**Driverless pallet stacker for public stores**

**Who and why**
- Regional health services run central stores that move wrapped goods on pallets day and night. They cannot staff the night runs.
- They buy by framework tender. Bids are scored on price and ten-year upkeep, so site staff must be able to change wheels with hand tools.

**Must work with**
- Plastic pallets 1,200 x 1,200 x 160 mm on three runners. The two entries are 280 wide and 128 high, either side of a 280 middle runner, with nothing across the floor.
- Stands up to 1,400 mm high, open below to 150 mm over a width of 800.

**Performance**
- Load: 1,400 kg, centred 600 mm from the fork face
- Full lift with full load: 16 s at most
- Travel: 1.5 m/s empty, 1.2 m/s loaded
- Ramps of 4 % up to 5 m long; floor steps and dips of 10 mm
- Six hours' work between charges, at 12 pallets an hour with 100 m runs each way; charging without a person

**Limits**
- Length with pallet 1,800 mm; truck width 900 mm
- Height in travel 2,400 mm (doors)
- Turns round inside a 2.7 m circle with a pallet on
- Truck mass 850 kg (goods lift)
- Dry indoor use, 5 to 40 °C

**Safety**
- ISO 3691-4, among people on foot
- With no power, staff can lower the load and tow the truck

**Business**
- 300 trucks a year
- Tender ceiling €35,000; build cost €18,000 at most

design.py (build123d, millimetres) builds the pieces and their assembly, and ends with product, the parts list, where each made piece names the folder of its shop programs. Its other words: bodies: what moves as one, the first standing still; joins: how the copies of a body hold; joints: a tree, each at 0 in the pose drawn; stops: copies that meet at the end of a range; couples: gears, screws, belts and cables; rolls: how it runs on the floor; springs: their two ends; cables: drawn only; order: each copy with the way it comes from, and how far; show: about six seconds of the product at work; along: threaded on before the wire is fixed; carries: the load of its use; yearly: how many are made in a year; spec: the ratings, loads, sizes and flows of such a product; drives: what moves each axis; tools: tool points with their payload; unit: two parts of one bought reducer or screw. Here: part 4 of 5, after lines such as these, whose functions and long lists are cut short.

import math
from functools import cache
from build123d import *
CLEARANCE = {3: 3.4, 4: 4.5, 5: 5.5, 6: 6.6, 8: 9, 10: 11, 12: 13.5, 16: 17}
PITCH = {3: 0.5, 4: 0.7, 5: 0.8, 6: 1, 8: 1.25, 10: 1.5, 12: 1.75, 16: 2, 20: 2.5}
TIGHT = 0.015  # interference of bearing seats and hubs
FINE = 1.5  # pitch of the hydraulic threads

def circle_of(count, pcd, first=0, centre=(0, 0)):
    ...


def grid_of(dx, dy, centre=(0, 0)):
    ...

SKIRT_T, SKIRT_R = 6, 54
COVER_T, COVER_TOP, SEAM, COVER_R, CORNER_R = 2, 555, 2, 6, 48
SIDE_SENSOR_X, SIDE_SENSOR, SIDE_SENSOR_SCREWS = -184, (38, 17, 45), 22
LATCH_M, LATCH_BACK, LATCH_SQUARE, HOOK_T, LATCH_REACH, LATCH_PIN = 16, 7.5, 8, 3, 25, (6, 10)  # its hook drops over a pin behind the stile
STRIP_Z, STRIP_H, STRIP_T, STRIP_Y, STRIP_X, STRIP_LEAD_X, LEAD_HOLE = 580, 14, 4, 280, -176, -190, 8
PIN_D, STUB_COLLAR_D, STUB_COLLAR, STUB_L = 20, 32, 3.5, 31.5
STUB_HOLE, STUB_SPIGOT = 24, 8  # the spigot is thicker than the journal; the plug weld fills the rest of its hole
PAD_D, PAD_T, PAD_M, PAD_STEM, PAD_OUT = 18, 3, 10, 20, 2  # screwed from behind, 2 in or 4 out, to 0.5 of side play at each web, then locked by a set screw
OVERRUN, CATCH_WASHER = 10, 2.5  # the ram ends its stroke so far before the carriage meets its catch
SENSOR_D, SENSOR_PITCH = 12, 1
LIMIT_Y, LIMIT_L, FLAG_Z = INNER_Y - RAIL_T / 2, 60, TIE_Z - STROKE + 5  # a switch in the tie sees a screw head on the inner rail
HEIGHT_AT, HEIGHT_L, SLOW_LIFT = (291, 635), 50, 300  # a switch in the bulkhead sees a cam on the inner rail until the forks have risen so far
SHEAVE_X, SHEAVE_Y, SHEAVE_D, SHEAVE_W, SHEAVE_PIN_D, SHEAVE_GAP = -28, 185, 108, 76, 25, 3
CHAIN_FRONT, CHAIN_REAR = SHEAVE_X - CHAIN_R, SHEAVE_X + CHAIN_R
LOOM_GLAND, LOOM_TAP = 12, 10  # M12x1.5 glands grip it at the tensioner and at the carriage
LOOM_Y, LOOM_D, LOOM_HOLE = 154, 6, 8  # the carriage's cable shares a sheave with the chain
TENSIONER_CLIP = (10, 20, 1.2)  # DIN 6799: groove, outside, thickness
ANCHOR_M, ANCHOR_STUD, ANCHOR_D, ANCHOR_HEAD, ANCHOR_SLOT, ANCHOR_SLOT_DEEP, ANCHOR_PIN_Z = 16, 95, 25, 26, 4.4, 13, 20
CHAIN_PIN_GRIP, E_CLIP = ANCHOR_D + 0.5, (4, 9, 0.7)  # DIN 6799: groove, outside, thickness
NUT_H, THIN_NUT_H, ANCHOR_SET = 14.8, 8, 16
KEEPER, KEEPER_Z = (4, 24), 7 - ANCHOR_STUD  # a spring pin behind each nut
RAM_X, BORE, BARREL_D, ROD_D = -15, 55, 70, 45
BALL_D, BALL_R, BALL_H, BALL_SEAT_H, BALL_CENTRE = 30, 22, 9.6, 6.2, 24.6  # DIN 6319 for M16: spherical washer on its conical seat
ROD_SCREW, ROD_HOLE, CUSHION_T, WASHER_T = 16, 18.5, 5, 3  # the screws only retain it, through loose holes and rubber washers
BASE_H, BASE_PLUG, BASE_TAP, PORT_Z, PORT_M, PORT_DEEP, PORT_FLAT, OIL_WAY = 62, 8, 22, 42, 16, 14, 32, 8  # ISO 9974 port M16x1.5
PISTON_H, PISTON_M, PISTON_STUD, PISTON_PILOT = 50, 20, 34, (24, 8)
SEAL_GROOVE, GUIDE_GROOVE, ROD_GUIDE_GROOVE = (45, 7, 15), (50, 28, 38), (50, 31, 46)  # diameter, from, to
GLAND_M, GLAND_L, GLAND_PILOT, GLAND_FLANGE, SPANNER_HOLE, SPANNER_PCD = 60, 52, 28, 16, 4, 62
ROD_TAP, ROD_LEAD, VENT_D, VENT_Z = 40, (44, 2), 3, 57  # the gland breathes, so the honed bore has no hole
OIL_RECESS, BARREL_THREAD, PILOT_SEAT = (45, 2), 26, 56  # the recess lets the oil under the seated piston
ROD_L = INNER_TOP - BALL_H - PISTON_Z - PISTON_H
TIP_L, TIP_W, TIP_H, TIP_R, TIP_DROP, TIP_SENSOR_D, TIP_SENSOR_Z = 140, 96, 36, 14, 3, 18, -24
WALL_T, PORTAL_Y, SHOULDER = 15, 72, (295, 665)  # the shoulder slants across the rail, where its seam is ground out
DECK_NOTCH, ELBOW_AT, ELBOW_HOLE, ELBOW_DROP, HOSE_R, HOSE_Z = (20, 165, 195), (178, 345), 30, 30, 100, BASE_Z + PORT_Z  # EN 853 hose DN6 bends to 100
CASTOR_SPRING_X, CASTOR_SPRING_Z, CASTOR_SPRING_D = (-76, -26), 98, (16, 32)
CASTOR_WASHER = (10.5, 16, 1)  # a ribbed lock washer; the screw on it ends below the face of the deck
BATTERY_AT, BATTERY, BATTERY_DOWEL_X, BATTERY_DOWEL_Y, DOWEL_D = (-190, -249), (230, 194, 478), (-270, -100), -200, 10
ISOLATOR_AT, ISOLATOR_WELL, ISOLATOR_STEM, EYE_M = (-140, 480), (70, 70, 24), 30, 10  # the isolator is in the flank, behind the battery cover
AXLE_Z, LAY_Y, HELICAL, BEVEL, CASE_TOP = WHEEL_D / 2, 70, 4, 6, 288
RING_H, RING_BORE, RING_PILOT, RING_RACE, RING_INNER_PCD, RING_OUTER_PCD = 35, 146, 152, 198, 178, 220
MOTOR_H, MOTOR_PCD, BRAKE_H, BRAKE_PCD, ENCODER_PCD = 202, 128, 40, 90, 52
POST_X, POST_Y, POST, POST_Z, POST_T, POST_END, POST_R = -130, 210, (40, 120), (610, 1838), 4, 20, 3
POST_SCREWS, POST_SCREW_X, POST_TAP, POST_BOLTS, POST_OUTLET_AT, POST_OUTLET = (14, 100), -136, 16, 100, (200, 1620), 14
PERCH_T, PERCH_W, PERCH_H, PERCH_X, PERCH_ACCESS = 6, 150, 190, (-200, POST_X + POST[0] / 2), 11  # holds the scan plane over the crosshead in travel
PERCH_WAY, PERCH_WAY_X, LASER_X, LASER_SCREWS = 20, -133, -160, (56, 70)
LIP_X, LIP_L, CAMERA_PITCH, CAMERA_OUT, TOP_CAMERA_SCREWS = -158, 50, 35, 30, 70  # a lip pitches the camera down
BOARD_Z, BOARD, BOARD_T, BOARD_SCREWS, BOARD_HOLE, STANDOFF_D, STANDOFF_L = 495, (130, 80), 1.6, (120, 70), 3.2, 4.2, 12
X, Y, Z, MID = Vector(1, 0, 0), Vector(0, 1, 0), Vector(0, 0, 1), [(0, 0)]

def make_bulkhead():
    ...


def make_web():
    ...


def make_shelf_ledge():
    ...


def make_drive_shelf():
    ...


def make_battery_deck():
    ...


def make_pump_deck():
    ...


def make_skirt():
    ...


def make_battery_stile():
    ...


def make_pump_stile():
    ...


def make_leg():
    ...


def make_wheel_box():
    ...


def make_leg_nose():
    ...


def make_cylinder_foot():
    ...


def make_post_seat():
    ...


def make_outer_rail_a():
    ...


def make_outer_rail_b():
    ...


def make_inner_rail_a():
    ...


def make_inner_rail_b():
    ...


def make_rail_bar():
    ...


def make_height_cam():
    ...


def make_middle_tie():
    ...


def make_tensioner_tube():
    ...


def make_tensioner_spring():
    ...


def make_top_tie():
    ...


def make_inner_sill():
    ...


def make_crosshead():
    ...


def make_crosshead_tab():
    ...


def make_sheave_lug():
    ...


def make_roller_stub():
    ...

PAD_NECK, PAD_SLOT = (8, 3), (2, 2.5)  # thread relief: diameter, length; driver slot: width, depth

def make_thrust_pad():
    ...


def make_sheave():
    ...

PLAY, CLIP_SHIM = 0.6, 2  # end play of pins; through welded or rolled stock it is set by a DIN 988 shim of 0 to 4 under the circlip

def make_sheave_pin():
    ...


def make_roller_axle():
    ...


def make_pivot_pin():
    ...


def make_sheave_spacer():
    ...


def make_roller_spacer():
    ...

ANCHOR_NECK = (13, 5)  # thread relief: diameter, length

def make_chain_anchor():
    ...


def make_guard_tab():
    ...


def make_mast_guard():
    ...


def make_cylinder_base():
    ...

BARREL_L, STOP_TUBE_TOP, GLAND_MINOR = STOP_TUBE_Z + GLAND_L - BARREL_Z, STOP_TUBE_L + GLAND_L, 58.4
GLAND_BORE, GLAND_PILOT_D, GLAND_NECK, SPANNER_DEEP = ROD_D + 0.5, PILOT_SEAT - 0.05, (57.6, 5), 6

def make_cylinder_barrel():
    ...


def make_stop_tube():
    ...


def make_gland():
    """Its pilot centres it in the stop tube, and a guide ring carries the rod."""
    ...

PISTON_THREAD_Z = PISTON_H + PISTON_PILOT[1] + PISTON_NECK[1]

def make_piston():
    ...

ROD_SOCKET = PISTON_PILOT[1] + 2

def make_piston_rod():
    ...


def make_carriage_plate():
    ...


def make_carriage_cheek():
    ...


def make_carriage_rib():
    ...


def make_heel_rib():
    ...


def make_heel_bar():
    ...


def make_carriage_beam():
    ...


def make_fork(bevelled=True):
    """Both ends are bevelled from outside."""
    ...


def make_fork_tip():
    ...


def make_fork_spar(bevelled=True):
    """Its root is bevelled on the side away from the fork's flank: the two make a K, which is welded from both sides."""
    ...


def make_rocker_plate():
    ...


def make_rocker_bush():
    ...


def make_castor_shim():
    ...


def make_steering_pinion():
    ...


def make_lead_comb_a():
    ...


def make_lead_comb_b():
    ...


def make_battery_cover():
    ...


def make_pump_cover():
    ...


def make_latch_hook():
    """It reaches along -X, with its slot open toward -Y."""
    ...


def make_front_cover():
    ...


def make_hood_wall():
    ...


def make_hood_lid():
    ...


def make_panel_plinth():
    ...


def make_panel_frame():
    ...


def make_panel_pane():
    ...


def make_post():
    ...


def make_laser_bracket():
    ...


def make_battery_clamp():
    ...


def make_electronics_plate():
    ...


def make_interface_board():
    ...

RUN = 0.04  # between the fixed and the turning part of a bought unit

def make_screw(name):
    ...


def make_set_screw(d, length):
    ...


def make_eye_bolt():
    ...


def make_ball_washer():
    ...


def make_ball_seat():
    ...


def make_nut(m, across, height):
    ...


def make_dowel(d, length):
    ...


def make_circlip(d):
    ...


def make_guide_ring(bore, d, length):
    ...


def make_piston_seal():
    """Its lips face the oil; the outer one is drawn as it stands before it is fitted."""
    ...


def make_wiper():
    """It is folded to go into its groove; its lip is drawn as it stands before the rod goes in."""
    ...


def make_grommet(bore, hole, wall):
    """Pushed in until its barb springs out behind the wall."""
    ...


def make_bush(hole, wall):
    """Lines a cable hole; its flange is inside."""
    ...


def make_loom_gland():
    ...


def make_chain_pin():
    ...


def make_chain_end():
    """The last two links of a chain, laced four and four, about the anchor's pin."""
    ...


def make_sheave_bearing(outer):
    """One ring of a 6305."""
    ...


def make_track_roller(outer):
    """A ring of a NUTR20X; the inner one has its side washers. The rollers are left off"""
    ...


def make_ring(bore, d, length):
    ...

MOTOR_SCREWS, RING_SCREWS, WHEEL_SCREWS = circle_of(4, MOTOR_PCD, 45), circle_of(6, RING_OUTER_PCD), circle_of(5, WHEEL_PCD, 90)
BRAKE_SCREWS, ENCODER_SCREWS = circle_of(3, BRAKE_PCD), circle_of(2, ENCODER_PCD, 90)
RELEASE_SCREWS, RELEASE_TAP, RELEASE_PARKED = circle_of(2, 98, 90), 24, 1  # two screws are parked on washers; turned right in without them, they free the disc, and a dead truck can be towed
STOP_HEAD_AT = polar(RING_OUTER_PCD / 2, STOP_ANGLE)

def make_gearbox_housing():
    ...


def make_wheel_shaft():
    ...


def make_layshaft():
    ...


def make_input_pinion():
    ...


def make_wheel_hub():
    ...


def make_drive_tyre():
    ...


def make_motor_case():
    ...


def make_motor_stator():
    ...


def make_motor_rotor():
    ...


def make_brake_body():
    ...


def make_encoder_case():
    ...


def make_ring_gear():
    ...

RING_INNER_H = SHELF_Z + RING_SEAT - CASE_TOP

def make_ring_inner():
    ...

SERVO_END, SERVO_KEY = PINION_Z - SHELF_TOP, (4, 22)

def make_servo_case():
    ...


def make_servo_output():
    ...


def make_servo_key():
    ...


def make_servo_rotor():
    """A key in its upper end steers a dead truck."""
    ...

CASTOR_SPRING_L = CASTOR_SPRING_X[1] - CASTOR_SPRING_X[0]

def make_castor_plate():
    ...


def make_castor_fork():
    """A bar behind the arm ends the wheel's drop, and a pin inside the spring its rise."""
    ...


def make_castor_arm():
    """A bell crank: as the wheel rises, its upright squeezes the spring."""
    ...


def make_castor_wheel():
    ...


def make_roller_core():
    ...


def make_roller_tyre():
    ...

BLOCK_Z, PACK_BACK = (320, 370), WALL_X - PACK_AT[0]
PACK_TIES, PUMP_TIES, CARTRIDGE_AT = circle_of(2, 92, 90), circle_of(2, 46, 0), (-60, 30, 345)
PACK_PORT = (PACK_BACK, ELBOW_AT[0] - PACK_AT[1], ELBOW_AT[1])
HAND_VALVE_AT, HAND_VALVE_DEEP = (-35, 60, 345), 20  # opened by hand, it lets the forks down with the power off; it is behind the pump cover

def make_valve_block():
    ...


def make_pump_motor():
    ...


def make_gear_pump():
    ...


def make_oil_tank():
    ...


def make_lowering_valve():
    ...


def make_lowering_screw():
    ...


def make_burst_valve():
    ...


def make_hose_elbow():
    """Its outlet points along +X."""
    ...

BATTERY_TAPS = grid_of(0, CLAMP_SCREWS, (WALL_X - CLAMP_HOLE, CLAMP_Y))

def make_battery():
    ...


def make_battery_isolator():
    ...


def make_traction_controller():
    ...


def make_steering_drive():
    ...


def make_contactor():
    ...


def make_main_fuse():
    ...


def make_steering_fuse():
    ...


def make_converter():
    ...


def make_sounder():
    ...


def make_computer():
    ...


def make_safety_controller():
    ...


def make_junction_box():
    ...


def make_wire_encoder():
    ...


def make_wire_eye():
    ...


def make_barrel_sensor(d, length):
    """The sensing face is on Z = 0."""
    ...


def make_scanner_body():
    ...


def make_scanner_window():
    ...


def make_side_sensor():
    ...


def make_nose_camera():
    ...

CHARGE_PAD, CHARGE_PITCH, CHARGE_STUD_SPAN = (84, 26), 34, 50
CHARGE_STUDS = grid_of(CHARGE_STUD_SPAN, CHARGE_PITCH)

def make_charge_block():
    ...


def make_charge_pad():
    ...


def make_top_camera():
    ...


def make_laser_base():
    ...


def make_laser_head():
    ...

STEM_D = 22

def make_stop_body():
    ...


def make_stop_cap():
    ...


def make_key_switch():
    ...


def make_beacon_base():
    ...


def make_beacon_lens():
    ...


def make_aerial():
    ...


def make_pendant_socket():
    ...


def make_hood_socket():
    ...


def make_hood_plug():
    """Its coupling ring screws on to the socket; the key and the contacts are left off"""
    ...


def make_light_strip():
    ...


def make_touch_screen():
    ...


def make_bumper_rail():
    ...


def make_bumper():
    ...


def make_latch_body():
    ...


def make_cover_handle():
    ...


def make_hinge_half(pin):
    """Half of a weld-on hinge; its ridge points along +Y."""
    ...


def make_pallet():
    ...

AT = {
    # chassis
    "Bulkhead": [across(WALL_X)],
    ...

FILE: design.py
SCREWS = {
    "Castor screw": "ISO7380 M10x30", "Wheel screw": "ISO4762 M10x20", "Motor screw": "ISO4762 M6x20", "Brake screw": "ISO4762 M5x50", "Encoder screw": "ISO4762 M3x8",
    "Ring screw": "ISO4762 M8x35", "Steering dog": "ISO4762 M8x16", "Shelf bolt": "ISO4762 M10x35", "Pinion screw": "ISO4762 M5x16", "Servo screw": "ISO4762 M5x20",
    "Base screw": "ISO4762 M16x60", "Rod screw": "ISO4762 M16x90", "Crosshead screw": "ISO10642 M10x25", "Carriage stop": "ISO4762 M12x16", "Guard screw": "ISO7380 M5x12",
    "Junction screw": "ISO4762 M5x12", "Wire encoder screw": "ISO4762 M5x12", "Pack screw": "ISO4762 M10x20", "Clamp screw": "ISO4762 M8x16", "Controller screw": "ISO4762 M6x20",
    "Unit screw": "ISO4762 M5x12", "Plate screw": "ISO4762 M6x16", "Rack screw": "ISO4762 M4x8", "Board screw": "ISO4762 M3x8", "Scanner screw": "ISO4762 M5x12",
    "Side sensor screw": "ISO4762 M4x20", "Nose screw": "ISO7380 M4x10", "Bumper screw": "ISO10642 M5x10", "Post bolt": "ISO4762 M8x55", "Bracket screw": "ISO4762 M6x16",
    "Laser screw": "ISO4762 M5x12", "Camera screw": "ISO7380 M5x12", "Flank screw": "ISO7380 M5x10", "Front screw": "ISO7380 M4x6", "Handle screw": "ISO7380 M4x8",
    "Panel screw": "ISO7380 M5x25", "Limit flag": "ISO4762 M6x10", "Steering stop": "ISO4762 M10x16",
    "Ledge screw": "ISO4762 M10x25", "Cam screw": "ISO10642 M5x16", "Socket screw": "ISO7380 M4x10", "Comb screw": "ISO7380 M6x30",
}


# ---------------------------------------------------------------- harness

RED, BLACK_LEAD, ORANGE, GREY = "#b8281e plastic", "black rubber", "#e07018 plastic", "#6c7074 plastic"
SOCKET_L = 6
KEY_PAIR_D, KEY_LEAD_D = 6, 7  # the key circuit has cores of 1 mm2 for its 10 A fuse: two, and four to the switch itself


def lead(d, finish, start, moves, first=None, last=None, r=None):
    """A lead in straight runs; each move names its axis and where it ends. first and last: the units that it plugs into. It bends to three diameters, or to r."""
    corners = [Vector(start)]
    for move in moves.split():
        corners.append(Vector([float(move[1:]) if axis == move[0] else v for axis, v in zip("xyz", corners[-1])]))
    return {"d": d, "finish": finish, "corners": corners, "plugs": (first, last), "r": r or 3 * d}


LEADS = {
    "battery plus to fuse": lead(10, RED, (-162, -290, 650), "x-215 y-115 z560 x-110"),
    "fuse to main contactor": lead(10, RED, (-110, -115, 520), "x-165 z455 x-130"),
    "battery minus to controller": lead(10, BLACK_LEAD, (-145, -225, 650), "y-165 x-205 y-100 x-125 z617"),
    "main contactor to controller": lead(9, RED, (-125, -117, 425), "y-145 z575 y-80 z603"),
    "main contactor to pump contactor": lead(9, RED, (-130, -105, 425), "x-325 y150 x-125 y117"),
    "pump contactor to pump fuse": lead(9, RED, (-130, 110, 458), "x-160 y185 x-110"),
    "pump fuse to pump motor": lead(9, RED, (-110, 185, 500), "x-205 y238"),
    "pump motor to minus post": lead(9, BLACK_LEAD, (-205, 285, 507), "z540 y145 x-265 z610 y-145 x-125 y-107"),
    "charge plus": lead(7, RED, (-325, -39, 135), "y-65 z210 y-115 x-265 z415 x-315 y-235 z650 y-285 x-257"),
    "charge minus": lead(7, BLACK_LEAD, (-325, -39, 105), "y-65 z155 y-125 x-275 z365 x-325 y-195 z650 x-235 y-225"),
    "controller to steering fuse": lead(6, RED, (-120, -80, 617), "z640 y-40 z715 y-100 x-100"),
    "supply of the steering drive": lead(6, RED, (-95, -74.1, 715), "y55 z688", last="Steering drive"),
    "return of the steering drive": lead(6, BLACK_LEAD, (-130, -100, 610), "x-155 z650 y20 x-94 z580 y60 z612", last="Steering drive"),
    "steering motor": lead(7, ORANGE, (-95, 85, 612), "z575 x-145 z625 x-255 z541", first="Steering drive"),
    "phase U": lead(8, ORANGE, (-123, -20, 603), "z574.5 y10"),
    "phase V": lead(8, ORANGE, (-123, -40, 603), "z566 y10"),
    "phase W": lead(8, ORANGE, (-123, -60, 603), "z557.5 y10"),
    "battery to converter": lead(KEY_PAIR_D, GREY, (-265, -160, 640), "z660 y40 x-85 z605 y100 z578", last="Converter"),
    "carriage": lead(LOOM_D, GREY, (-296, 48.2, 390), f"y73 x-228 y200 z595 x-133 z{POST_OUTLET_AT[1]} x{CHAIN_FRONT} z1480 y{LOOM_Y} z1540", first="Safety controller"),
    "converter to board": lead(5, GREY, (-95, 132, 525), "y155 x-310 y30 x-284.6", first="Converter"),
    "board to computer": lead(4, GREY, (-284.6, -15, 525), "x-300 z552", last="Computer"),
    "board to safety controller": lead(4, GREY, (-284.6, -45, 525), "x-305 z440", last="Safety controller"),
    "lowering valve": lead(4, GREY, (-284.6, -60, 525), "x-310 z460 y285 z380 x-240 z360"),
    "sounder": lead(4, GREY, (-284.6, 0, 465), "x-315 z520 y155 x-85 y320 z563"),
    "side sensor, battery side": lead(3, GREY, (-284.6, -60, 465), "x-310 y-160 z195 y-352 x-203", r=20),
    "side sensor, pump side": lead(3, GREY, (-284.6, -30, 465), "x-325 y195 z195 x-260 y355 x-203"),
    "scanner, battery side": lead(5, GREY, (-295, -282.1, 130), "y-180 x-325 z395 y-105 x-295 y-78.2", last="Safety controller"),
    "scanner, pump side": lead(5, GREY, (-295, 282.1, 130), "y190 x-325 z365 y75 x-295 z400 y48.2", last="Safety controller"),
    "bumper": lead(4, GREY, (-339, -175, 45), "x-315 z400 y-78.2", last="Safety controller"),
    "nose camera": lead(4, GREY, (-325, 45, 193), "z330 y-105 x-285 z560 y-78.2", last="Computer"),
    "draw-wire encoder": lead(4, GREY, (-295, -78.2, 435), "y-110 x-135 z385 x-30 z142", first="Safety controller"),
    "navigation laser": lead(5, GREY, (-285, 48.2, 570), "y210 x-128 z2028", first="Computer"),
    "top camera": lead(5, GREY, (-285, 48.2, 585), "y210 x-138 z1860 x-189", first="Computer"),
    "limit switch": lead(4, GREY, (-290, 48.2, 430), "y75 z585 y215 x-133 z1866 y289 z1720 x-115", first="Safety controller"),
    "converter to computer": lead(4, GREY, (-85, 132, 520), "y150 x-295 z570 y48.2", first="Converter", last="Computer"),
    "converter to safety controller": lead(4, GREY, (-95, 132, 515), "y150 x-315 y25 z430", first="Converter", last="Safety controller"),
    "steering encoder": lead(4, GREY, (-100, 110, 612), "z585 x-260 z565", first="Steering drive"),
    "safe steering angle": lead(4, GREY, (-275, 120, 565), "z590 x-325 z535 y35 x-295 z440", last="Safety controller"),
    "zero switch": lead(3, GREY, (-105, -80, 383), "z430 y-60 x-125 y-95 x-285 y-78.2", last="Safety controller"),
    "height switch": lead(4, GREY, (-105, 290, 635), "x-165 y225 z585 x-295 y75 z540 y25 z440", last="Safety controller"),
    "safe stop, traction": lead(4, GREY, (-305, -78.2, 430), "y-100 x-155 z475 y-125 z675 y-80 x-116", first="Safety controller", last="Traction controller"),
    "safe stop, steering": lead(4, GREY, (-305, 48.2, 430), "y75 x-265 y50 z625 y138 x-95 y118", first="Safety controller", last="Steering drive"),
    "main contactor": lead(4, GREY, (-295, -70, 440), "z475 y-100 x-145 z440 x-116", first="Safety controller"),
    "pump contactor": lead(4, GREY, (-305, 48.2, 400), "y75 x-240 z445 y150 x-100 y130", first="Safety controller"),
    "CAN, computer to controller": lead(4, GREY, (-280, -78.2, 635), "y-100 z660 x-116", first="Computer", last="Traction controller"),
    "CAN and key, controller to steering drive": lead(4, GREY, (-80, 10, 620), "x-100 y46", first="Traction controller", last="Steering drive"),
    "CAN, battery to controller": lead(4, GREY, (-210, -152, 635), "y-130 x-80", last="Traction controller"),
    "safety controller to computer": lead(4, GREY, (-280, 25, 440), "z465 y0 z552", first="Safety controller", last="Computer"),
    "traction encoder": lead(4, GREY, (-116, -20, 665), "x-145 z634.5 y-7", first="Traction controller"),
    "safe speed": lead(4, GREY, (-295, -55, 440), "z545 y-95 x-255 z665 x-145 y-30 z630 y-7", first="Safety controller"),
    "brake": lead(4, GREY, (-305, -60, 440), "z480 y-95 x-145 y-125 z680 y-40 z625.5 y-7", first="Safety controller"),
    "lift hose": lead(14, BLACK_LEAD, (RAM_X, ELBOW_AT[0], ELBOW_AT[1] - ELBOW_DROP), f"z{HOSE_Z} y{PORT_FLAT + 30}", r=HOSE_R),
    # from the hood's plug, each with a slack loop
    "hood plug to board": lead(4, GREY, (-250, 340, 511), "z420 y295 z490 x-310 y5 z525 x-284.6"),
    "hood plug to safety controller": lead(5, GREY, (-240, 345, 511), "z420 y300 z490 y70 x-305 y40 z440", last="Safety controller"),
    "hood plug to computer": lead(5, GREY, (-245, 330, 511), "z420 y285 z490 x-305 z575 y48.2", last="Computer"),
    "hood plug to converter": lead(KEY_PAIR_D, GREY, (-230, 340, 511), "z420 y295 z560 x-90 y132", last="Converter"),
    "hood plug to traction controller": lead(4, GREY, (-235, 330, 511), "z420 y285 z505 y75 z650 y40 x-90 y-1", last="Traction controller"),
    # in the hood, to its socket
    "light strip, pump side": lead(3, GREY, (-190, 365, 580), "y340 z625 x-210"),
    "pendant socket": lead(4, GREY, (-130, 341, 650), "y320 x-190 z595 x-210"),
    "stop button, pump side": lead(4, GREY, (-96, 320, 710), "x-180 z680 x-220 z635"),
    "touch screen": lead(4, GREY, (-225, 5, 694.4), "z670 x-190 z700 y350 z625 x-210"),
    "aerial": lead(3, GREY, (-107, 100, 725), "x-145 z695 x-195 y330 z625 x-210"),
    "beacon": lead(4, GREY, (-112, 0, 725), "x-150 z695 x-200 y350 z665 x-230 z635"),
    "key switch": lead(KEY_LEAD_D, GREY, (-107, -185, 715), "x-135 z673 x-180 y350 z610 x-210"),
    "stop button, battery side": lead(4, GREY, (-96, -320, 710), "x-170 y350 z585 x-210"),
    "light strip, battery side": lead(3, GREY, (-190, -365, 580), "y-355 z705 x-170 y340 z685 x-220 z635"),
}
CARRIAGE_LEADS = {
    "fork tip, pump side": lead(3, GREY, (45, 136, 321), "y205 z262 x27 z185 x100 y184 x1000 z167 y250 x1219"),
    "fork tip, battery side": lead(3, GREY, (45, 64, 321), "y-205 z262 x27 z185 x100 y-184 x1000 z167 y-250 x1219"),
    "pallet sensor": lead(4, GREY, (29, -100, 214), "x16 z255 x41 z288 y64"),
}

if __name__ == "__main__":
    assembly = Compound(children=[
        *[at * make_bulkhead() for at in AT["Bulkhead"]],  # Bulkhead
        *[at * make_web() for at in AT["Web"]],  # Web
        *[at * make_drive_shelf() for at in AT["Drive shelf"]],  # Drive shelf
        *[at * make_shelf_ledge() for at in AT["Shelf ledge"]],  # Shelf ledge
        *[at * make_screw(SCREWS["Ledge screw"]) for at in AT["Ledge screw"]],  # Ledge screw
        *[at * make_battery_deck() for at in AT["Battery deck"]],  # Battery deck
        *[at * make_pump_deck() for at in AT["Pump deck"]],  # Pump deck
        *[at * make_skirt() for at in AT["Skirt"]],  # Skirt
        *[at * make_battery_stile() for at in AT["Battery stile"]],  # Battery stile
        *[at * make_pump_stile() for at in AT["Pump stile"]],  # Pump stile
        *[at * make_leg() for at in AT["Leg"]],  # Leg
        *[at * make_wheel_box() for at in AT["Wheel box"]],  # Wheel box
        *[at * make_leg_nose() for at in AT["Leg nose"]],  # Leg nose
        *[at * make_cylinder_foot() for at in AT["Cylinder foot"]],  # Cylinder foot
        *[at * make_post_seat() for at in AT["Post seat"]],  # Post seat
        *[at * make_outer_rail_a() for at in AT["Outer rail A"]],  # Outer rail A
        *[at * make_outer_rail_b() for at in AT["Outer rail B"]],  # Outer rail B
        *[at * make_middle_tie() for at in AT["Middle tie"]],  # Middle tie
        *[at * make_top_tie() for at in AT["Top tie"]],  # Top tie
        *[at * make_guard_tab() for at in AT["Guard tab"]],  # Guard tab
        *[at * make_rocker_plate() for at in AT["Rocker plate"]],  # Rocker plate
        *[at * make_rocker_bush() for at in AT["Rocker bush"]],  # Rocker bush
        *[at * make_roller_core() for at in AT["Roller core"]],  # Roller core
        *[at * make_roller_tyre() for at in AT["Roller tyre"]],  # Roller tyre
        *[at * make_ring(29, 47, 14) for at in AT["Roller bearing outer"]],  # Roller bearing outer
        *[at * make_ring(20, 28.6, 14) for at in AT["Roller bearing inner"]],  # Roller bearing inner
        *[at * make_roller_spacer() for at in AT["Roller spacer"]],  # Roller spacer
        *[at * make_roller_axle() for at in AT["Roller axle"]],  # Roller axle
        *[at * make_circlip(PIN_D) for at in AT["Axle clip"]],  # Axle clip
        *[at * make_pivot_pin() for at in AT["Pivot pin"]],  # Pivot pin
        *[at * make_circlip(PIN_D) for at in AT["Pivot clip"]],  # Pivot clip
        *[at * make_ring(PIN_D, 28, CLIP_SHIM) for at in AT["Pivot shim"]],  # Pivot shim
        *[at * make_castor_plate() for at in AT["Castor plate"]],  # Castor plate
        *[at * make_castor_fork() for at in AT["Castor fork"]],  # Castor fork
        *[at * make_castor_arm() for at in AT["Castor arm"]],  # Castor arm
        *[at * make_ring(*CASTOR_SPRING_D, CASTOR_SPRING_L) for at in AT["Castor spring"]],  # Castor spring
        *[at * make_castor_wheel() for at in AT["Castor wheel"]],  # Castor wheel
        *[at * make_castor_shim() for at in AT["Castor shim"]],  # Castor shim
        *[at * make_ring(*CASTOR_WASHER) for at in AT["Castor washer"]],  # Castor washer
        *[at * make_screw(SCREWS["Castor screw"]) for at in AT["Castor screw"]],  # Castor screw
        *[at * make_gearbox_housing() for at in AT["Gearbox housing"]],  # Gearbox housing
        *[at * make_layshaft() for at in AT["Layshaft"]],  # Layshaft
        *[at * make_input_pinion() for at in AT["Input pinion"]],  # Input pinion
        *[at * make_wheel_shaft() for at in AT["Wheel shaft"]],  # Wheel shaft
        *[at * make_ring(30, 62, 17) for at in AT["Wheel bearing"]],  # Wheel bearing
        *[at * make_ring(30, 62, 7) for at in AT["Shaft seal"]],  # Shaft seal
        *[at * make_ring(20, 42, 12) for at in AT["Layshaft bearing"]],  # Layshaft bearing
        *[at * make_wheel_hub() for at in AT["Wheel hub"]],  # Wheel hub
        *[at * make_drive_tyre() for at in AT["Drive tyre"]],  # Drive tyre
        *[at * make_screw(SCREWS["Wheel screw"]) for at in AT["Wheel screw"]],  # Wheel screw
        *[at * make_motor_case() for at in AT["Motor case"]],  # Motor case
        *[at * make_motor_stator() for at in AT["Motor stator"]],  # Motor stator
        *[at * make_motor_rotor() for at in AT["Motor rotor"]],  # Motor rotor
        *[at * make_ring(20, 47, 14) for at in AT["Motor bearing"]],  # Motor bearing
        *[at * make_screw(SCREWS["Motor screw"]) for at in AT["Motor screw"]],  # Motor screw
        *[at * make_brake_body() for at in AT["Brake body"]],  # Brake body
        *[at * make_ring(15 - TIGHT, 72, 8) for at in AT["Brake disc"]],  # Brake disc
        *[at * make_screw(SCREWS["Brake screw"]) for at in AT["Brake screw"]],  # Brake screw
        *[at * make_screw("ISO4762 M5x20") for at in AT["Release screw"]],  # Release screw
        *[at * make_ring(5.3, 9, RELEASE_PARKED) for at in AT["Release washer"]],  # Release washer
        *[at * make_encoder_case() for at in AT["Encoder case"]],  # Encoder case
        *[at * make_ring(8 + RUN, 28, 8) for at in AT["Encoder magnet"]],  # Encoder magnet
        *[at * make_screw(SCREWS["Encoder screw"]) for at in AT["Encoder screw"]],  # Encoder screw
        *[at * make_ring_gear() for at in AT["Ring gear"]],  # Ring gear
        *[at * make_ring_inner() for at in AT["Ring inner"]],  # Ring inner
        *[at * make_screw(SCREWS["Ring screw"]) for at in AT["Ring screw"]],  # Ring screw
        *[at * make_screw(SCREWS["Steering dog"]) for at in AT["Steering dog"]],  # Steering dog
        *[at * make_screw(SCREWS["Shelf bolt"]) for at in AT["Shelf bolt"]],  # Shelf bolt
        *[at * make_screw(SCREWS["Steering stop"]) for at in AT["Steering stop"]],  # Steering stop
        *[at * make_barrel_sensor(SENSOR_D, 50) for at in AT["Zero switch"]],  # Zero switch
        *[at * make_servo_case() for at in AT["Servo case"]],  # Servo case
        *[at * make_servo_rotor() for at in AT["Servo rotor"]],  # Servo rotor
        *[at * make_servo_output() for at in AT["Servo output"]],  # Servo output
        *[at * make_servo_key() for at in AT["Servo key"]],  # Servo key
        *[at * make_steering_pinion() for at in AT["Steering pinion"]],  # Steering pinion
        *[at * make_ring(5.3, 20, 2) for at in AT["Pinion washer"]],  # Pinion washer
        *[at * make_screw(SCREWS["Pinion screw"]) for at in AT["Pinion screw"]],  # Pinion screw
        *[at * make_screw(SCREWS["Servo screw"]) for at in AT["Servo screw"]],  # Servo screw
        *[at * make_cylinder_base() for at in AT["Cylinder base"]],  # Cylinder base
        *[at * make_cylinder_barrel() for at in AT["Cylinder barrel"]],  # Cylinder barrel
        *[at * make_gland() for at in AT["Gland"]],  # Gland
        *[at * make_guide_ring(ROD_D + 0.1, ROD_GUIDE_GROOVE[0], 14.7) for at in AT["Rod guide ring"]],  # Rod guide ring
        *[at * make_ball_seat() for at in AT["Ball seat"]],  # Ball seat
        *[at * make_ball_washer() for at in AT["Ball washer"]],  # Ball washer
        *[at * make_ring(CLEARANCE[ROD_SCREW], BALL_D, CUSHION_T) for at in AT["Rubber washer"]],  # Rubber washer
        *[at * make_ring(CLEARANCE[ROD_SCREW], BALL_D, WASHER_T) for at in AT["Ram washer"]],  # Ram washer
        *[at * make_screw(SCREWS["Base screw"]) for at in AT["Base screw"]],  # Base screw
        *[at * make_wiper() for at in AT["Wiper"]],  # Wiper
        *[at * make_burst_valve() for at in AT["Burst valve"]],  # Burst valve
        *[at * make_piston() for at in AT["Piston"]],  # Piston
        *[at * make_piston_rod() for at in AT["Piston rod"]],  # Piston rod
        *[at * make_stop_tube() for at in AT["Stop tube"]],  # Stop tube
        *[at * make_piston_seal() for at in AT["Piston seal"]],  # Piston seal
        *[at * make_guide_ring(GUIDE_GROOVE[0], BORE - 0.15, 9.7) for at in AT["Guide ring"]],  # Guide ring
        *[at * make_screw(SCREWS["Rod screw"]) for at in AT["Rod screw"]],  # Rod screw
        *[at * make_inner_rail_a() for at in AT["Inner rail A"]],  # Inner rail A
        *[at * make_inner_rail_b() for at in AT["Inner rail B"]],  # Inner rail B
        *[at * make_inner_sill() for at in AT["Inner sill"]],  # Inner sill
        *[at * make_rail_bar() for at in AT["Rail bar"]],  # Rail bar
        *[at * make_height_cam() for at in AT["Height cam"]],  # Height cam
        *[at * make_screw(SCREWS["Cam screw"]) for at in AT["Cam screw"]],  # Cam screw
        *[at * make_barrel_sensor(SENSOR_D, HEIGHT_L) for at in AT["Height switch"]],  # Height switch
        *[at * make_crosshead() for at in AT["Crosshead"]],  # Crosshead
        *[at * make_crosshead_tab() for at in AT["Crosshead tab"]],  # Crosshead tab
        *[at * make_screw(SCREWS["Crosshead screw"]) for at in AT["Crosshead screw"]],  # Crosshead screw
        *[at * make_screw(SCREWS["Carriage stop"]) for at in AT["Carriage stop"]],  # Carriage stop
        *[at * make_ring(13, 24, CATCH_WASHER) for at in AT["Stop washer"]],  # Stop washer
        *[at * make_sheave_lug() for at in AT["Sheave lug"]],  # Sheave lug
        *[at * make_sheave() for at in AT["Sheave"]],  # Sheave
        *[at * make_sheave_bearing(outer=True) for at in AT["Sheave bearing outer"]],  # Sheave bearing outer
        *[at * make_sheave_bearing(outer=False) for at in AT["Sheave bearing inner"]],  # Sheave bearing inner
        *[at * make_sheave_spacer() for at in AT["Sheave spacer"]],  # Sheave spacer
        *[at * make_sheave_pin() for at in AT["Sheave pin"]],  # Sheave pin
        *[at * make_ring(SHEAVE_PIN_D, 35, CLIP_SHIM) for at in AT["Sheave shim"]],  # Sheave shim
        *[at * make_circlip(SHEAVE_PIN_D) for at in AT["Sheave clip"]],  # Sheave clip
        *[at * make_roller_stub() for at in AT["Roller stub"]],  # Roller stub
        *[at * make_thrust_pad() for at in AT["Thrust pad"]],  # Thrust pad
        *[at * make_set_screw(PAD_M, PAD_M) for at in AT["Pad lock screw"]],  # Pad lock screw
        *[at * make_track_roller(outer=False) for at in AT["Track roller inner"]],  # Track roller inner
        *[at * make_track_roller(outer=True) for at in AT["Track roller"]],  # Track roller
        *[at * make_circlip(PIN_D) for at in AT["Stub clip"]],  # Stub clip
        *[at * make_chain_anchor() for at in AT["Chain anchor"]],  # Chain anchor
        *[at * make_chain_end() for at in AT["Chain end"]],  # Chain end
        *[at * make_chain_pin() for at in AT["Chain pin"]],  # Chain pin
        *[at * make_ring(*E_CLIP) for at in AT["Chain pin clip"]],  # Chain pin clip
        *[at * make_nut(ANCHOR_M, 24, THIN_NUT_H) for at in AT["Anchor jam nut"]],  # Anchor jam nut
        *[at * make_nut(ANCHOR_M, 24, NUT_H) for at in AT["Anchor nut"]],  # Anchor nut
        *[at * make_ring(2.4, *KEEPER) for at in AT["Anchor keeper"]],  # Anchor keeper
        *[at * make_mast_guard() for at in AT["Mast guard"]],  # Mast guard
        *[at * make_screw(SCREWS["Guard screw"]) for at in AT["Guard screw"]],  # Guard screw
        *[at * make_barrel_sensor(SENSOR_D, LIMIT_L) for at in AT["Limit switch"]],  # Limit switch
        *[at * make_screw(SCREWS["Limit flag"]) for at in AT["Limit flag"]],  # Limit flag
        *[at * make_tensioner_tube() for at in AT["Tensioner tube"]],  # Tensioner tube
        *[at * make_tensioner_spring() for at in AT["Tensioner spring"]],  # Tensioner spring
        *[at * make_ring(*TENSIONER_CLIP) for at in AT["Tensioner clip"]],  # Tensioner clip
        *[at * make_loom_gland() for at in AT["Loom gland"]],  # Loom gland
        *[at * make_carriage_plate() for at in AT["Carriage plate"]],  # Carriage plate
        *[at * make_carriage_cheek() for at in AT["Carriage cheek"]],  # Carriage cheek
        *[at * make_carriage_rib() for at in AT["Carriage rib"]],  # Carriage rib
        *[at * make_heel_rib() for at in AT["Heel rib"]],  # Heel rib
        *[at * make_heel_bar() for at in AT["Heel bar"]],  # Heel bar
        *[at * make_carriage_beam() for at in AT["Carriage beam"]],  # Carriage beam
        *[at * make_fork() for at in AT["Fork"]],  # Fork
        *[at * make_fork_tip() for at in AT["Fork tip"]],  # Fork tip
        *[at * make_fork_spar() for at in AT["Fork spar"]],  # Fork spar
        *[at * make_barrel_sensor(TIP_SENSOR_D, 50) for at in AT["Tip sensor"]],  # Tip sensor
        *[at * make_barrel_sensor(SENSOR_D, 40) for at in AT["Pallet sensor"]],  # Pallet sensor
        *[at * make_nut(SENSOR_D, 17, 4) for at in AT["Sensor nut"]],  # Sensor nut
        *[at * make_ring(TIP_SENSOR_D, 21.5, 4) for at in AT["Tip sensor nut"]],  # Tip sensor nut
        *[at * make_junction_box() for at in AT["Junction box"]],  # Junction box
        *[at * make_screw(SCREWS["Junction screw"]) for at in AT["Junction screw"]],  # Junction screw
        *[at * make_wire_eye() for at in AT["Wire eye"]],  # Wire eye
        *[at * make_wire_encoder() for at in AT["Wire encoder"]],  # Wire encoder
        *[at * make_screw(SCREWS["Wire encoder screw"]) for at in AT["Wire encoder screw"]],  # Wire encoder screw
        *[at * make_valve_block() for at in AT["Valve block"]],  # Valve block
        *[at * make_pump_motor() for at in AT["Pump motor"]],  # Pump motor
        *[at * make_gear_pump() for at in AT["Gear pump"]],  # Gear pump
        *[at * make_oil_tank() for at in AT["Oil tank"]],  # Oil tank
        *[at * make_lowering_valve() for at in AT["Lowering valve"]],  # Lowering valve
        *[at * make_lowering_screw() for at in AT["Lowering screw"]],  # Lowering screw
        *[at * make_screw("ISO4762 M6x180") for at in AT["Motor tie"]],  # Motor tie
        *[at * make_screw("ISO4762 M8x85") for at in AT["Pump tie"]],  # Pump tie
        *[at * make_screw(SCREWS["Pack screw"]) for at in AT["Pack screw"]],  # Pack screw
        *[at * make_hose_elbow() for at in AT["Hose elbow"]],  # Hose elbow
        *[at * make_battery() for at in AT["Battery"]],  # Battery
        *[at * make_battery_isolator() for at in AT["Battery isolator"]],  # Battery isolator
        *[at * make_eye_bolt() for at in AT["Battery eye"]],  # Battery eye
        *[at * make_dowel(DOWEL_D, 24) for at in AT["Battery dowel"]],  # Battery dowel
        *[at * make_battery_clamp() for at in AT["Battery clamp"]],  # Battery clamp
        *[at * make_screw(SCREWS["Clamp screw"]) for at in AT["Clamp screw"]],  # Clamp screw
        *[at * make_traction_controller() for at in AT["Traction controller"]],  # Traction controller
        *[at * make_screw(SCREWS["Controller screw"]) for at in AT["Controller screw"]],  # Controller screw
        *[at * make_steering_drive() for at in AT["Steering drive"]],  # Steering drive
        *[at * make_contactor() for at in AT["Main contactor"]],  # Main contactor
        *[at * make_contactor() for at in AT["Pump contactor"]],  # Pump contactor
        *[at * make_main_fuse() for at in AT["Main fuse"]],  # Main fuse
        *[at * make_converter() for at in AT["Converter"]],  # Converter
        *[at * make_sounder() for at in AT["Sounder"]],  # Sounder
        *[at * make_steering_fuse() for at in AT["Steering fuse"]],  # Steering fuse
        *[at * make_main_fuse() for at in AT["Pump fuse"]],  # Pump fuse
        *[at * make_screw(SCREWS["Unit screw"]) for at in AT["Unit screw"]],  # Unit screw
        *[at * make_lead_comb_a() for at in AT["Lead comb A"]],  # Lead comb A
        *[at * make_lead_comb_b() for at in AT["Lead comb B"]],  # Lead comb B
        *[at * make_screw(SCREWS["Comb screw"]) for at in AT["Comb screw"]],  # Comb screw
        *[at * make_electronics_plate() for at in AT["Electronics plate"]],  # Electronics plate
        *[at * make_screw(SCREWS["Plate screw"]) for at in AT["Plate screw"]],  # Plate screw
        *[at * make_safety_controller() for at in AT["Safety controller"]],  # Safety controller
        *[at * make_computer() for at in AT["Computer"]],  # Computer
        *[at * make_screw(SCREWS["Rack screw"]) for at in AT["Rack screw"]],  # Rack screw
        *[at * make_ring(3, STANDOFF_D, STANDOFF_L) for at in AT["Standoff"]],  # Standoff
        *[at * make_interface_board() for at in AT["Interface board"]],  # Interface board
        *[at * make_screw(SCREWS["Board screw"]) for at in AT["Board screw"]],  # Board screw
        *[at * make_scanner_body() for at in AT["Scanner body"]],  # Scanner body
        *[at * make_scanner_window() for at in AT["Scanner window"]],  # Scanner window
        *[at * make_screw(SCREWS["Scanner screw"]) for at in AT["Scanner screw"]],  # Scanner screw
        *[at * make_side_sensor() for at in AT["Side sensor"]],  # Side sensor
        *[at * make_screw(SCREWS["Side sensor screw"]) for at in AT["Side sensor screw"]],  # Side sensor screw
        *[at * make_nose_camera() for at in AT["Nose camera"]],  # Nose camera
        *[at * make_charge_block() for at in AT["Charge block"]],  # Charge block
        *[at * make_charge_pad() for at in AT["Charge pad"]],  # Charge pad
        *[at * make_screw(SCREWS["Nose screw"]) for at in AT["Nose screw"]],  # Nose screw
        *[at * make_bush(LEAD_HOLE, SKIRT_T) for at in AT["Skirt bush"]],  # Skirt bush
        *[at * make_bush(12, WALL_T) for at in AT["Bulkhead bush"]],  # Bulkhead bush
        *[at * make_bush(LEAD_HOLE, COVER_T) for at in AT["Hood bush"]],  # Hood bush
        *[at * make_bumper_rail() for at in AT["Bumper rail"]],  # Bumper rail
        *[at * make_bumper() for at in AT["Bumper"]],  # Bumper
        *[at * make_screw(SCREWS["Bumper screw"]) for at in AT["Bumper screw"]],  # Bumper screw
        *[at * make_post() for at in AT["Post"]],  # Post
        *[at * make_screw(SCREWS["Post bolt"]) for at in AT["Post bolt"]],  # Post bolt
        *[at * make_grommet(LOOM_D + 0.5, POST_OUTLET, POST_T) for at in AT["Post grommet"]],  # Post grommet
        *[at * make_laser_bracket() for at in AT["Laser bracket"]],  # Laser bracket
        *[at * make_grommet(PERCH_WAY - 3, PERCH_WAY, PERCH_T) for at in AT["Bracket grommet"]],  # Bracket grommet
        *[at * make_screw(SCREWS["Bracket screw"]) for at in AT["Bracket screw"]],  # Bracket screw
        *[at * make_laser_base() for at in AT["Laser base"]],  # Laser base
        *[at * make_laser_head() for at in AT["Laser head"]],  # Laser head
        *[at * make_screw(SCREWS["Laser screw"]) for at in AT["Laser screw"]],  # Laser screw
        *[at * make_top_camera() for at in AT["Top camera"]],  # Top camera
        *[at * make_screw(SCREWS["Camera screw"]) for at in AT["Camera screw"]],  # Camera screw
        *[at * make_battery_cover() for at in AT["Battery cover"]],  # Battery cover
        *[at * make_pump_cover() for at in AT["Pump cover"]],  # Pump cover
        *[at * make_front_cover() for at in AT["Front cover"]],  # Front cover
        *[at * make_hood_wall() for at in AT["Hood wall"]],  # Hood wall
        *[at * make_hood_lid() for at in AT["Hood lid"]],  # Hood lid
        *[at * make_screw(SCREWS["Flank screw"]) for at in AT["Flank screw"]],  # Flank screw
        *[at * make_screw(SCREWS["Front screw"]) for at in AT["Front screw"]],  # Front screw
        *[at * make_hinge_half(pin=True) for at in AT["Hinge post"]],  # Hinge post
        *[at * make_hinge_half(pin=False) for at in AT["Hinge socket"]],  # Hinge socket
        *[at * make_latch_body() for at in AT["Latch body"]],  # Latch body
        *[at * make_nut(LATCH_M, 20, 4) for at in AT["Latch nut"]],  # Latch nut
        *[at * make_dowel(*LATCH_PIN) for at in AT["Latch pin"]],  # Latch pin
        *[at * make_cover_handle() for at in AT["Cover handle"]],  # Cover handle
        *[at * make_latch_hook() for at in AT["Latch hook"]],  # Latch hook
        *[at * make_ring(4.3, 12, 1) for at in AT["Handle washer"]],  # Handle washer
        *[at * make_screw(SCREWS["Handle screw"]) for at in AT["Handle screw"]],  # Handle screw
        *[at * make_light_strip() for at in AT["Light strip"]],  # Light strip
        *[at * make_panel_plinth() for at in AT["Panel plinth"]],  # Panel plinth
        *[at * make_panel_frame() for at in AT["Panel frame"]],  # Panel frame
        *[at * make_panel_pane() for at in AT["Panel pane"]],  # Panel pane
        *[at * make_touch_screen() for at in AT["Touch screen"]],  # Touch screen
        *[at * make_screw(SCREWS["Panel screw"]) for at in AT["Panel screw"]],  # Panel screw
        *[at * make_stop_body() for at in AT["Stop button"]],  # Stop button
        *[at * make_stop_cap() for at in AT["Stop cap"]],  # Stop cap
        *[at * make_key_switch() for at in AT["Key switch"]],  # Key switch
        *[at * make_aerial() for at in AT["Aerial"]],  # Aerial
        *[at * make_beacon_base() for at in AT["Beacon base"]],  # Beacon base
        *[at * make_beacon_lens() for at in AT["Beacon lens"]],  # Beacon lens
        *[at * make_nut(STEM_D, 26, 6) for at in AT["Panel nut"]],  # Panel nut
        *[at * make_pendant_socket() for at in AT["Pendant socket"]],  # Pendant socket
        *[at * make_hood_socket() for at in AT["Hood socket"]],  # Hood socket
        *[at * make_hood_plug() for at in AT["Hood plug"]],  # Hood plug
        *[at * make_screw(SCREWS["Socket screw"]) for at in AT["Socket screw"]],  # Socket screw
        *[at * make_pallet() for at in AT["Pallet"]],  # Pallet
    ])


# ---------------------------------------------------------------- product

def each(*names):
    return [f"{name}-{k + 1}" for name in names for k in range(len(AT[name]))]


def some(name, *numbers):
    return [f"{name}-{k}" for k in numbers]


def made(material, finish, *names, **more):
    return {name: {"folder": name.lower().replace(" ", "_"), "material": material, "finish": finish, **more} for name in names}


def bought(what, finish, grams, material="steel", **more):
    return {"bought": what, "finish": finish, "grams": grams, "material": material, **more}


def thread(male, d, z0, z1, pitch=None, at=(0, 0)):
    return {"male": male, "d": d, "pitch": pitch or PITCH[d], "from": [*at, z0], "to": [*at, z1]}


def tapped(d, points, z0, z1):
    return [thread(False, d, z0, z1, at=p) for p in points]


S355, BLACK, YELLOW, DARK = "structural steel S355", "#262b35 paint", "#e3cb1e paint", "#17191d plastic"
GEARBOX = "helical and spiral bevel drive gearbox 24:1, oil filled, 1,100 kg wheel load"
TRACTION = "traction motor 24 V 1.5 kW, 5 N m at 3,000 rpm, 14 N m peak"
STEERING = "steering servo 24 V 400 W with two-output SIL 2 absolute encoder, 35:1 planetary gearbox and 6 mm hexagon socket in the upper shaft end for turning by hand"
SLEWING = "sealed four-point slewing ring, 123 outer teeth of module 2, induction hardened to 52 HRC"
HYDRAULIC = "hydraulic power pack 24 V 2.5 kW, 8.3 L/min, 180 bar, with check valve, relief valve set to 165 bar, proportional lowering valve and manual emergency lowering screw"
CASTOR, DRIVE_WHEEL, LOAD_ROLLER = "spring-loaded swivel castor 100 x 40, 400 kg, 17 mm of travel", "polyurethane drive wheel 230 x 70", "polyurethane load roller 80 x 70"
SCANNER, LASER = "safety laser scanner 24 V 4 W, 275 degrees", "navigation laser 24 V 10 W, 360 degrees"
BRAKE_NAME, ENCODER, TRACK = "spring-applied brake 24 V 25 W, 10 N m, with two hand release screws", "SIL 2 magnetic encoder 5 V with two outputs", "track roller bearing NUTR20X 20 x 47 x 25"
STOP, BEACON, CHARGER = "emergency stop button 22 mm, 2 NC, 24 V 6 A", "green LED beacon 24 V 3 W", "charging contact plate, 2 poles, 100 A"
SHEAVE_BALLS, BALL_PAIR = "sealed ball bearing 6305-2RS 25 x 62 x 17", "spherical washer and conical seat DIN 6319 for M16"
ACCUMULATOR = "lithium iron phosphate battery 25.6 V 180 Ah with protection, thermistors, manager, lockable isolator, plug sockets and fuses for load, charge and a 10 A outlet"
SAFETY_EDGE, HINGE, LOCK = "safety edge 26 x 26 in aluminium rail, bent to order, 24 V", "weld-on hinge 60 x 12", "lockable quarter-turn L-handle M16 with detent"
CONNECTOR = "keyed circular connector in a surface box, 37 poles and a coaxial contact, 13 A, with screw coupling"
STEM, PLUG_THREAD = [thread(True, STEM_D, 0, -14, 1)], thread(True, GLAND_M, GLAND_PILOT, GLAND_L - GLAND_NECK[1], FINE)
PROXIMITY = lambda length: [thread(True, SENSOR_D, 0, length - 8, SENSOR_PITCH)]

pieces = {
    **made(S355, BLACK, "Bulkhead", "Web", "Shelf ledge", "Drive shelf", "Battery deck", "Pump deck", "Leg", "Wheel box", "Leg nose", "Cylinder foot", "Post seat", "Outer rail A", "Outer rail B", "Middle tie", "Top tie", "Guard tab",
           "Inner rail A", "Inner rail B", "Rail bar", "Inner sill", "Crosshead", "Crosshead tab", "Sheave lug", "Carriage plate", "Carriage cheek", "Carriage rib", "Heel rib", "Heel bar", "Carriage beam", "Fork", "Fork spar"),
    **made("mild steel S235", BLACK, "Skirt", "Battery stile", "Pump stile", "Laser bracket"),
    **made("cast steel", BLACK, "Fork tip"),
    **made("steel DC01", YELLOW, "Battery cover", "Pump cover", "Front cover"),
    **made("steel DC01", BLACK, "Hood wall", "Hood lid"),
    **made("mild steel S235", "zinc steel", "Castor shim", "Battery clamp", "Latch hook", "Height cam"),
    **made(S355, "zinc steel", "Rocker plate"),
    **made(S355, "steel", "Roller stub", threads=[thread(False, PAD_M, -STUB_SPIGOT, STUB_L)]),
    **made(S355, "#aeb6ba paint", "Cylinder base"),

    **made(S355, "#aeb6ba paint", "Cylinder barrel", threads=[thread(False, GLAND_M, BARREL_L, BARREL_L - BARREL_THREAD, FINE)]),
    **made(S355, "#aeb6ba paint", "Stop tube", threads=[PLUG_THREAD, thread(False, GLAND_M, STOP_TUBE_TOP, STOP_TUBE_TOP - BARREL_THREAD, FINE)]),
    **made("ductile iron", "blackened steel", "Gland", threads=[PLUG_THREAD]),
    **made("steel C45", "steel", "Piston", threads=[thread(True, PISTON_M, PISTON_THREAD_Z, PISTON_H + PISTON_STUD)]),
    **made("hardened shaft steel", "chrome", "Piston rod", threads=[thread(False, PISTON_M, ROD_SOCKET + 2, ROD_TAP), thread(False, ROD_SCREW, ROD_L, ROD_L - ROD_TAP)]),
    **made("alloy steel 42CrMo4", "blackened steel", "Sheave"),  # quenched and tempered as sold, as the edges of the chain plates run on it
    **made("steel C45", "blackened steel", "Sheave pin", "Roller axle", "Pivot pin"),
    **made("free-cutting steel 11SMnPb30", "blackened steel", "Sheave spacer", "Roller spacer", "Tensioner tube"),
    **made("stainless steel 304", "steel", "Tensioner spring"),
    **made("alloy steel 42CrMo4", "blackened steel", "Chain anchor", threads=[thread(True, ANCHOR_M, -ANCHOR_NECK[1], -ANCHOR_STUD)]),
    **made("case-hardening steel 16MnCr5", "steel", "Steering pinion"),
    **made("phosphor bronze", "bronze", "Rocker bush"),
    **made("phosphor bronze", "bronze", "Thrust pad", threads=[thread(True, PAD_M, -PAD_NECK[1], -PAD_STEM)]),
    **made("aluminium 6063-T6", "aluminium", "Post"),
    **made("aluminium 6061-T6", "aluminium", "Panel frame"),
    **made("aluminium 5052-H32", "aluminium", "Electronics plate"),
    **made("acetal (POM)", DARK, "Panel plinth", "Lead comb A", "Lead comb B"),
    **made("acrylic", "#22343a plastic", "Panel pane"),
    **made("PET", "clear", "Mast guard"),
    **made("FR4", "green", "Interface board"),
    **{name: {"bought": size} for name, size in SCREWS.items()},
    "Anchor nut": {"bought": "ISO4032 M16"}, "Anchor jam nut": {"bought": "ISO4035 M16"}, "Standoff": {"bought": "STANDOFF M3x12"},
    "Chain pin": bought("hardened anchor pin of an LH0844 leaf chain, headed and grooved", "steel", 5), "Chain pin clip": {"bought": "DIN6799 4"},
    "Chain end": bought("end of a leaf chain LH0844 of 143 pitches, 44.5 kN", "blackened steel", 35), "Anchor keeper": bought("spring pin ISO 8752 4 x 24", "blackened steel", 1.5, "spring steel"),
    "Latch pin": {"bought": "ISO2338 6x10"}, "Battery dowel": {"bought": "ISO2338 10x24"}, "Pad lock screw": {"bought": "ISO4026 M10x10"}, "Tensioner clip": {"bought": "DIN6799 10"},
    "Pivot shim": bought("shim washer DIN 988 20 x 28 x 2", "steel", 5), "Sheave shim": bought("shim washer DIN 988 25 x 35 x 2", "steel", 7),
    "Roller bearing inner": {"bought": "BEARING 6204"}, "Roller bearing outer": {"bought": "BEARING 6204"},
    "Sheave bearing inner": bought(SHEAVE_BALLS, "steel", 110), "Sheave bearing outer": bought(SHEAVE_BALLS, "steel", 120),
    **{name: bought("circlip DIN 471 20 x 1.2", "blackened steel", 2, "spring steel") for name in ("Axle clip", "Pivot clip", "Stub clip")},
    "Sheave clip": bought("circlip DIN 471 25 x 1.2", "blackened steel", 3, "spring steel"),
    "Track roller": bought(TRACK, "steel", 180), "Track roller inner": bought(TRACK, "steel", 65),
    "Roller core": bought(LOAD_ROLLER, "steel", 750), "Roller tyre": bought(LOAD_ROLLER, "#4a3a2c plastic", 190, "polyurethane"),
    "Castor plate": bought(CASTOR, "zinc steel", 1150), "Castor arm": bought(CASTOR, "zinc steel", 430), "Castor spring": bought(CASTOR, "#2f8a3c paint", 110, "spring steel"),
    "Castor fork": bought(CASTOR, "zinc steel", 950), "Castor wheel": bought(CASTOR, "#4a3a2c plastic", 1000, "polyurethane"),
    "Gearbox housing": bought(GEARBOX, "#4c5560 paint", 21000, "cast iron", threads=tapped(6, MOTOR_SCREWS, CASE_TOP, CASE_TOP - 13) + tapped(8, RING_SCREWS, CASE_TOP, CASE_TOP - 13)),
    "Wheel shaft": bought(GEARBOX, "steel", 2400, threads=tapped(10, WHEEL_SCREWS, 0, 11)),
    "Layshaft": bought(GEARBOX, "steel", 1700), "Input pinion": bought(GEARBOX, "steel", 90),
    "Wheel bearing": bought(GEARBOX, "steel", 230), "Layshaft bearing": bought(GEARBOX, "steel", 70), "Shaft seal": bought(GEARBOX, "black rubber", 20, "rubber NBR"),
    "Wheel hub": bought(DRIVE_WHEEL, "#4c5560 paint", 3900, "cast iron"), "Drive tyre": bought(DRIVE_WHEEL, "#2b2622 plastic", 1250, "polyurethane"),
    "Motor case": bought(TRACTION, "#20242a paint", 2000, "aluminium", threads=tapped(5, BRAKE_SCREWS, MOTOR_H, MOTOR_H - 14)),
    "Motor stator": bought(TRACTION, "copper", 5200), "Motor rotor": bought(TRACTION, "steel", 3100), "Motor bearing": bought(TRACTION, "steel", 110),
    "Brake body": bought(BRAKE_NAME, "zinc steel", 2100, threads=tapped(3, ENCODER_SCREWS, BRAKE_H, BRAKE_H - 9) + tapped(5, RELEASE_SCREWS, BRAKE_H, BRAKE_H - RELEASE_TAP)),
    "Release screw": bought(BRAKE_NAME, "#c8281c paint", 4, threads=[thread(True, 5, 0, -20)]), "Release washer": bought(BRAKE_NAME, "zinc steel", 0.3),
    "Brake disc": bought(BRAKE_NAME, "#5a4a3a plastic", 120),
    "Encoder case": bought(ENCODER, DARK, 60, "aluminium"), "Encoder magnet": bought(ENCODER, "steel", 20),
    "Ring gear": bought(SLEWING, "steel", 4300, threads=tapped(8, [STOP_HEAD_AT], RING_H, RING_H - 20)),
    "Ring inner": bought(SLEWING, "steel", 4600, threads=tapped(10, circle_of(6, RING_INNER_PCD, 30), RING_INNER_H, 12)),
    "Servo case": bought(STEERING, "#20242a paint", 2300, "aluminium"), "Servo rotor": bought(STEERING, "steel", 500),
    "Servo output": bought(STEERING, "steel", 700, threads=tapped(5, MID, SERVO_END + 0.5, SERVO_END + 18)),
    "Servo key": bought("parallel key DIN 6885 5 x 5 x 22", "steel", 4), "Pinion washer": bought("washer 5.3 x 20 x 2", "zinc steel", 5),
    "Zero switch": bought("inductive sensor M12, 4 mm range, 24 V 0.2 W", "nickel", 30, threads=PROXIMITY(50)),
    "Limit switch": bought("long inductive sensor M12, 4 mm range, 24 V 0.2 W", "nickel", 35, threads=PROXIMITY(LIMIT_L)),
    "Height switch": bought("PL d inductive safety sensor M12 with two outputs, 4 mm range, 24 V 0.5 W", "nickel", 30, threads=PROXIMITY(HEIGHT_L)),
    "Pallet sensor": bought("photoelectric sensor M12, 24 V 0.5 W", "nickel", 25, threads=PROXIMITY(40)),
    "Tip sensor": bought("photoelectric sensor M18, 24 V 0.6 W", "#8c1c18 plastic", 45, threads=[thread(True, TIP_SENSOR_D, 0, 42, SENSOR_PITCH)]),
    "Sensor nut": bought("lock nut M12x1", "nickel", 4, "brass", threads=[thread(False, SENSOR_D, 0, 4, SENSOR_PITCH)]),
    "Tip sensor nut": bought("knurled lock ring M18x1", "nickel", 4, "brass", threads=[thread(False, TIP_SENSOR_D, 0, 4, SENSOR_PITCH)]),
    "Post grommet": bought("grommet for a 14 hole", "black rubber", 1, "rubber EPDM"), "Bracket grommet": bought("grommet for a 20 hole", "black rubber", 2, "rubber EPDM"),
    "Loom gland": bought("cable gland M12x1.5 for 3 to 6.5", DARK, 5, "PA6", threads=[thread(True, LOOM_GLAND, 0, -8, FINE)]),
    **{name: bought(f"flanged cable bush, {long} long", "black rubber", 1, "rubber EPDM") for name, long in (("Hood bush", COVER_T), ("Skirt bush", SKIRT_T), ("Bulkhead bush", WALL_T))},
    "Ball seat": bought(BALL_PAIR, "blackened steel", 19), "Ball washer": bought(BALL_PAIR, "blackened steel", 12), "Rubber washer": bought("rubber washer 17 x 30 x 5", "black rubber", 3, "rubber NBR"),
    "Castor washer": bought("ribbed lock washer 10.5 x 16 x 1", "zinc steel", 1), "Ram washer": {"bought": "ISO7089 M16"}, "Stop washer": {"bought": "ISO7089 M12"},
    "Wiper": bought("snap-in rod wiper 45 x 53 x 5/8 for an ISO 6195 type A groove", "black rubber", 5, "rubber NBR"),
    "Piston seal": bought("polyurethane piston U-seal 55 x 45 x 7, 400 bar", "#2a6fb0 plastic", 8, "rubber PU"),
    "Guide ring": bought("split guide ring 55 x 50 x 9.7", "#6b4a2a plastic", 8, "PTFE"), "Rod guide ring": bought("split guide ring 50 x 45 x 14.7", "#6b4a2a plastic", 11, "PTFE"),
    "Hose elbow": bought("long adjustable hydraulic elbow M16x1.5, 315 bar", "zinc steel", 150, threads=[thread(True, PORT_M, 0, -12, FINE)]),
    "Burst valve": bought("hose burst valve M16x1.5, 350 bar", "zinc steel", 70, threads=[thread(True, PORT_M, 0, -12, FINE)]),
    "Valve block": bought(HYDRAULIC, "aluminium", 3400, "aluminium", threads=tapped(6, PACK_TIES, BLOCK_Z[1], BLOCK_Z[1] - 18) + tapped(8, PUMP_TIES, BLOCK_Z[0], BLOCK_Z[0] + 18)
                          + [{**thread(False, m, 0, 0, FINE), "from": at, "to": Vector(at) + deep} for m, at, deep in ((20, CARTRIDGE_AT, X * 26), (PORT_M, PACK_PORT, X * -PORT_DEEP), (10, HAND_VALVE_AT, Y * -HAND_VALVE_DEEP))]),
    "Lowering screw": bought(HYDRAULIC, "#c8281c paint", 40, threads=[thread(True, 10, 0, -14)]),
    "Motor tie": bought(HYDRAULIC, "zinc steel", 42, threads=[thread(True, 6, -150, -180)]), "Pump tie": bought(HYDRAULIC, "zinc steel", 40, threads=[thread(True, 8, -60, -85)]),
    "Pump motor": bought(HYDRAULIC, "#20242a paint", 10000), "Gear pump": bought(HYDRAULIC, "steel", 1100),
    "Oil tank": bought(HYDRAULIC, "#e6e2d2 plastic", 3300, "HDPE"), "Lowering valve": bought(HYDRAULIC, DARK, 400, threads=[thread(True, 20, 0, -22, FINE)]),
    "Battery": bought(ACCUMULATOR, "#2f5d8a paint", 50000, threads=tapped(8, BATTERY_TAPS, BATTERY[2], BATTERY[2] - 16) + tapped(EYE_M, [BATTERY_AT], BATTERY[2], BATTERY[2] - 20)),
    "Battery isolator": bought(ACCUMULATOR, "#c8281c plastic", 30, "PA6"), "Battery eye": bought("lifting eye bolt DIN 580 M10, 230 kg", "zinc steel", 110, threads=[thread(True, EYE_M, 0, -17)]),
    "Traction controller": bought("traction controller 24 V 200 A, CAN, with key input, precharge and two-channel safe torque off", DARK, 1300, "aluminium"),
    "Steering drive": bought("servo drive 24 V 60 A peak, CAN, with key input, precharge and two-channel safe torque off", "aluminium", 350, "aluminium"),
    "Main contactor": bought("DC contactor 24 V 300 A with mirror contact, coil 10 W with varistor", DARK, 450),
    "Pump contactor": bought("DC contactor 24 V 200 A with mirror contact, coil 10 W with varistor", DARK, 420),
    "Main fuse": bought("time-lag fuse 250 A in covered holder", "#b03020 plastic", 150, "PA6"), "Pump fuse": bought("time-lag fuse 150 A in covered holder", "#b03020 plastic", 150, "PA6"),
    "Steering fuse": bought("time-lag fuse 40 A in covered holder", "#b03020 plastic", 50, "PA6"),
    "Converter": bought("isolated DC converter 24 V to 24 V 8 A, with fuse", "aluminium", 250, "aluminium"),
    "Sounder": bought("sounder 24 V 2 W", DARK, 60, "ABS"),
    "Computer": bought("fanless navigation computer 24 V 25 W, CAN and Ethernet", "#70767c paint", 900, "aluminium"),
    "Safety controller": bought("two-channel PL d safety controller 24 V 5 W, with speed monitor, safe digital and 4 to 20 mA inputs, and 2 A safe outputs", "#e0b820 plastic", 350, "PC"),
    "Junction box": bought("sensor junction box, 4 ports, 24 V", "#70767c plastic", 120, "PA6"),
    "Wire encoder": bought("SIL 2 draw-wire encoder 2 m, 24 V 1 W, with two 4 to 20 mA outputs", "aluminium", 400, "aluminium"),
    "Wire eye": bought("draw-wire end stud M5", "steel", 8, threads=[thread(True, 5, 0, 12)]),
    "Scanner body": bought(SCANNER, DARK, 550, "aluminium"), "Scanner window": bought(SCANNER, "#0c0d14 plastic", 120, "PC"),
    "Side sensor": bought("ultrasonic range sensor 24 V 0.5 W", DARK, 40, "PBT", threads=tapped(4, grid_of(SIDE_SENSOR_SCREWS, 0), 0, 11)),
    "Nose camera": bought("depth camera module 24 V 3 W", DARK, 90, "aluminium"),
    "Top camera": bought("3D obstacle camera 24 V 6 W, 0.2 to 5 m", DARK, 250, "aluminium", threads=tapped(5, grid_of(0, TOP_CAMERA_SCREWS), 0, 10)),
    "Charge block": bought(CHARGER, DARK, 250, "PA6", threads=tapped(6, CHARGE_STUDS, 4, -8)),
    "Charge pad": bought(CHARGER, "brass", 55, "brass", threads=[thread(True, 6, 0, -9, at=p) for p in grid_of(CHARGE_STUD_SPAN, 0)]),
    "Laser base": bought(LASER, "#20242a paint", 550, "aluminium"), "Laser head": bought(LASER, "#0c0d14 plastic", 250, "PC"),
    "Bumper rail": bought(SAFETY_EDGE, "#17191d paint", 510, "aluminium"), "Bumper": bought(SAFETY_EDGE, "black rubber", 590, "rubber EPDM"),
    "Hinge post": bought(HINGE, BLACK, 35), "Hinge socket": bought(HINGE, YELLOW, 22),
    "Cover handle": bought(LOCK, "aluminium", 100, "zinc", threads=tapped(4, MID, 0, 0.3 - LATCH_BACK - HOOK_T)),
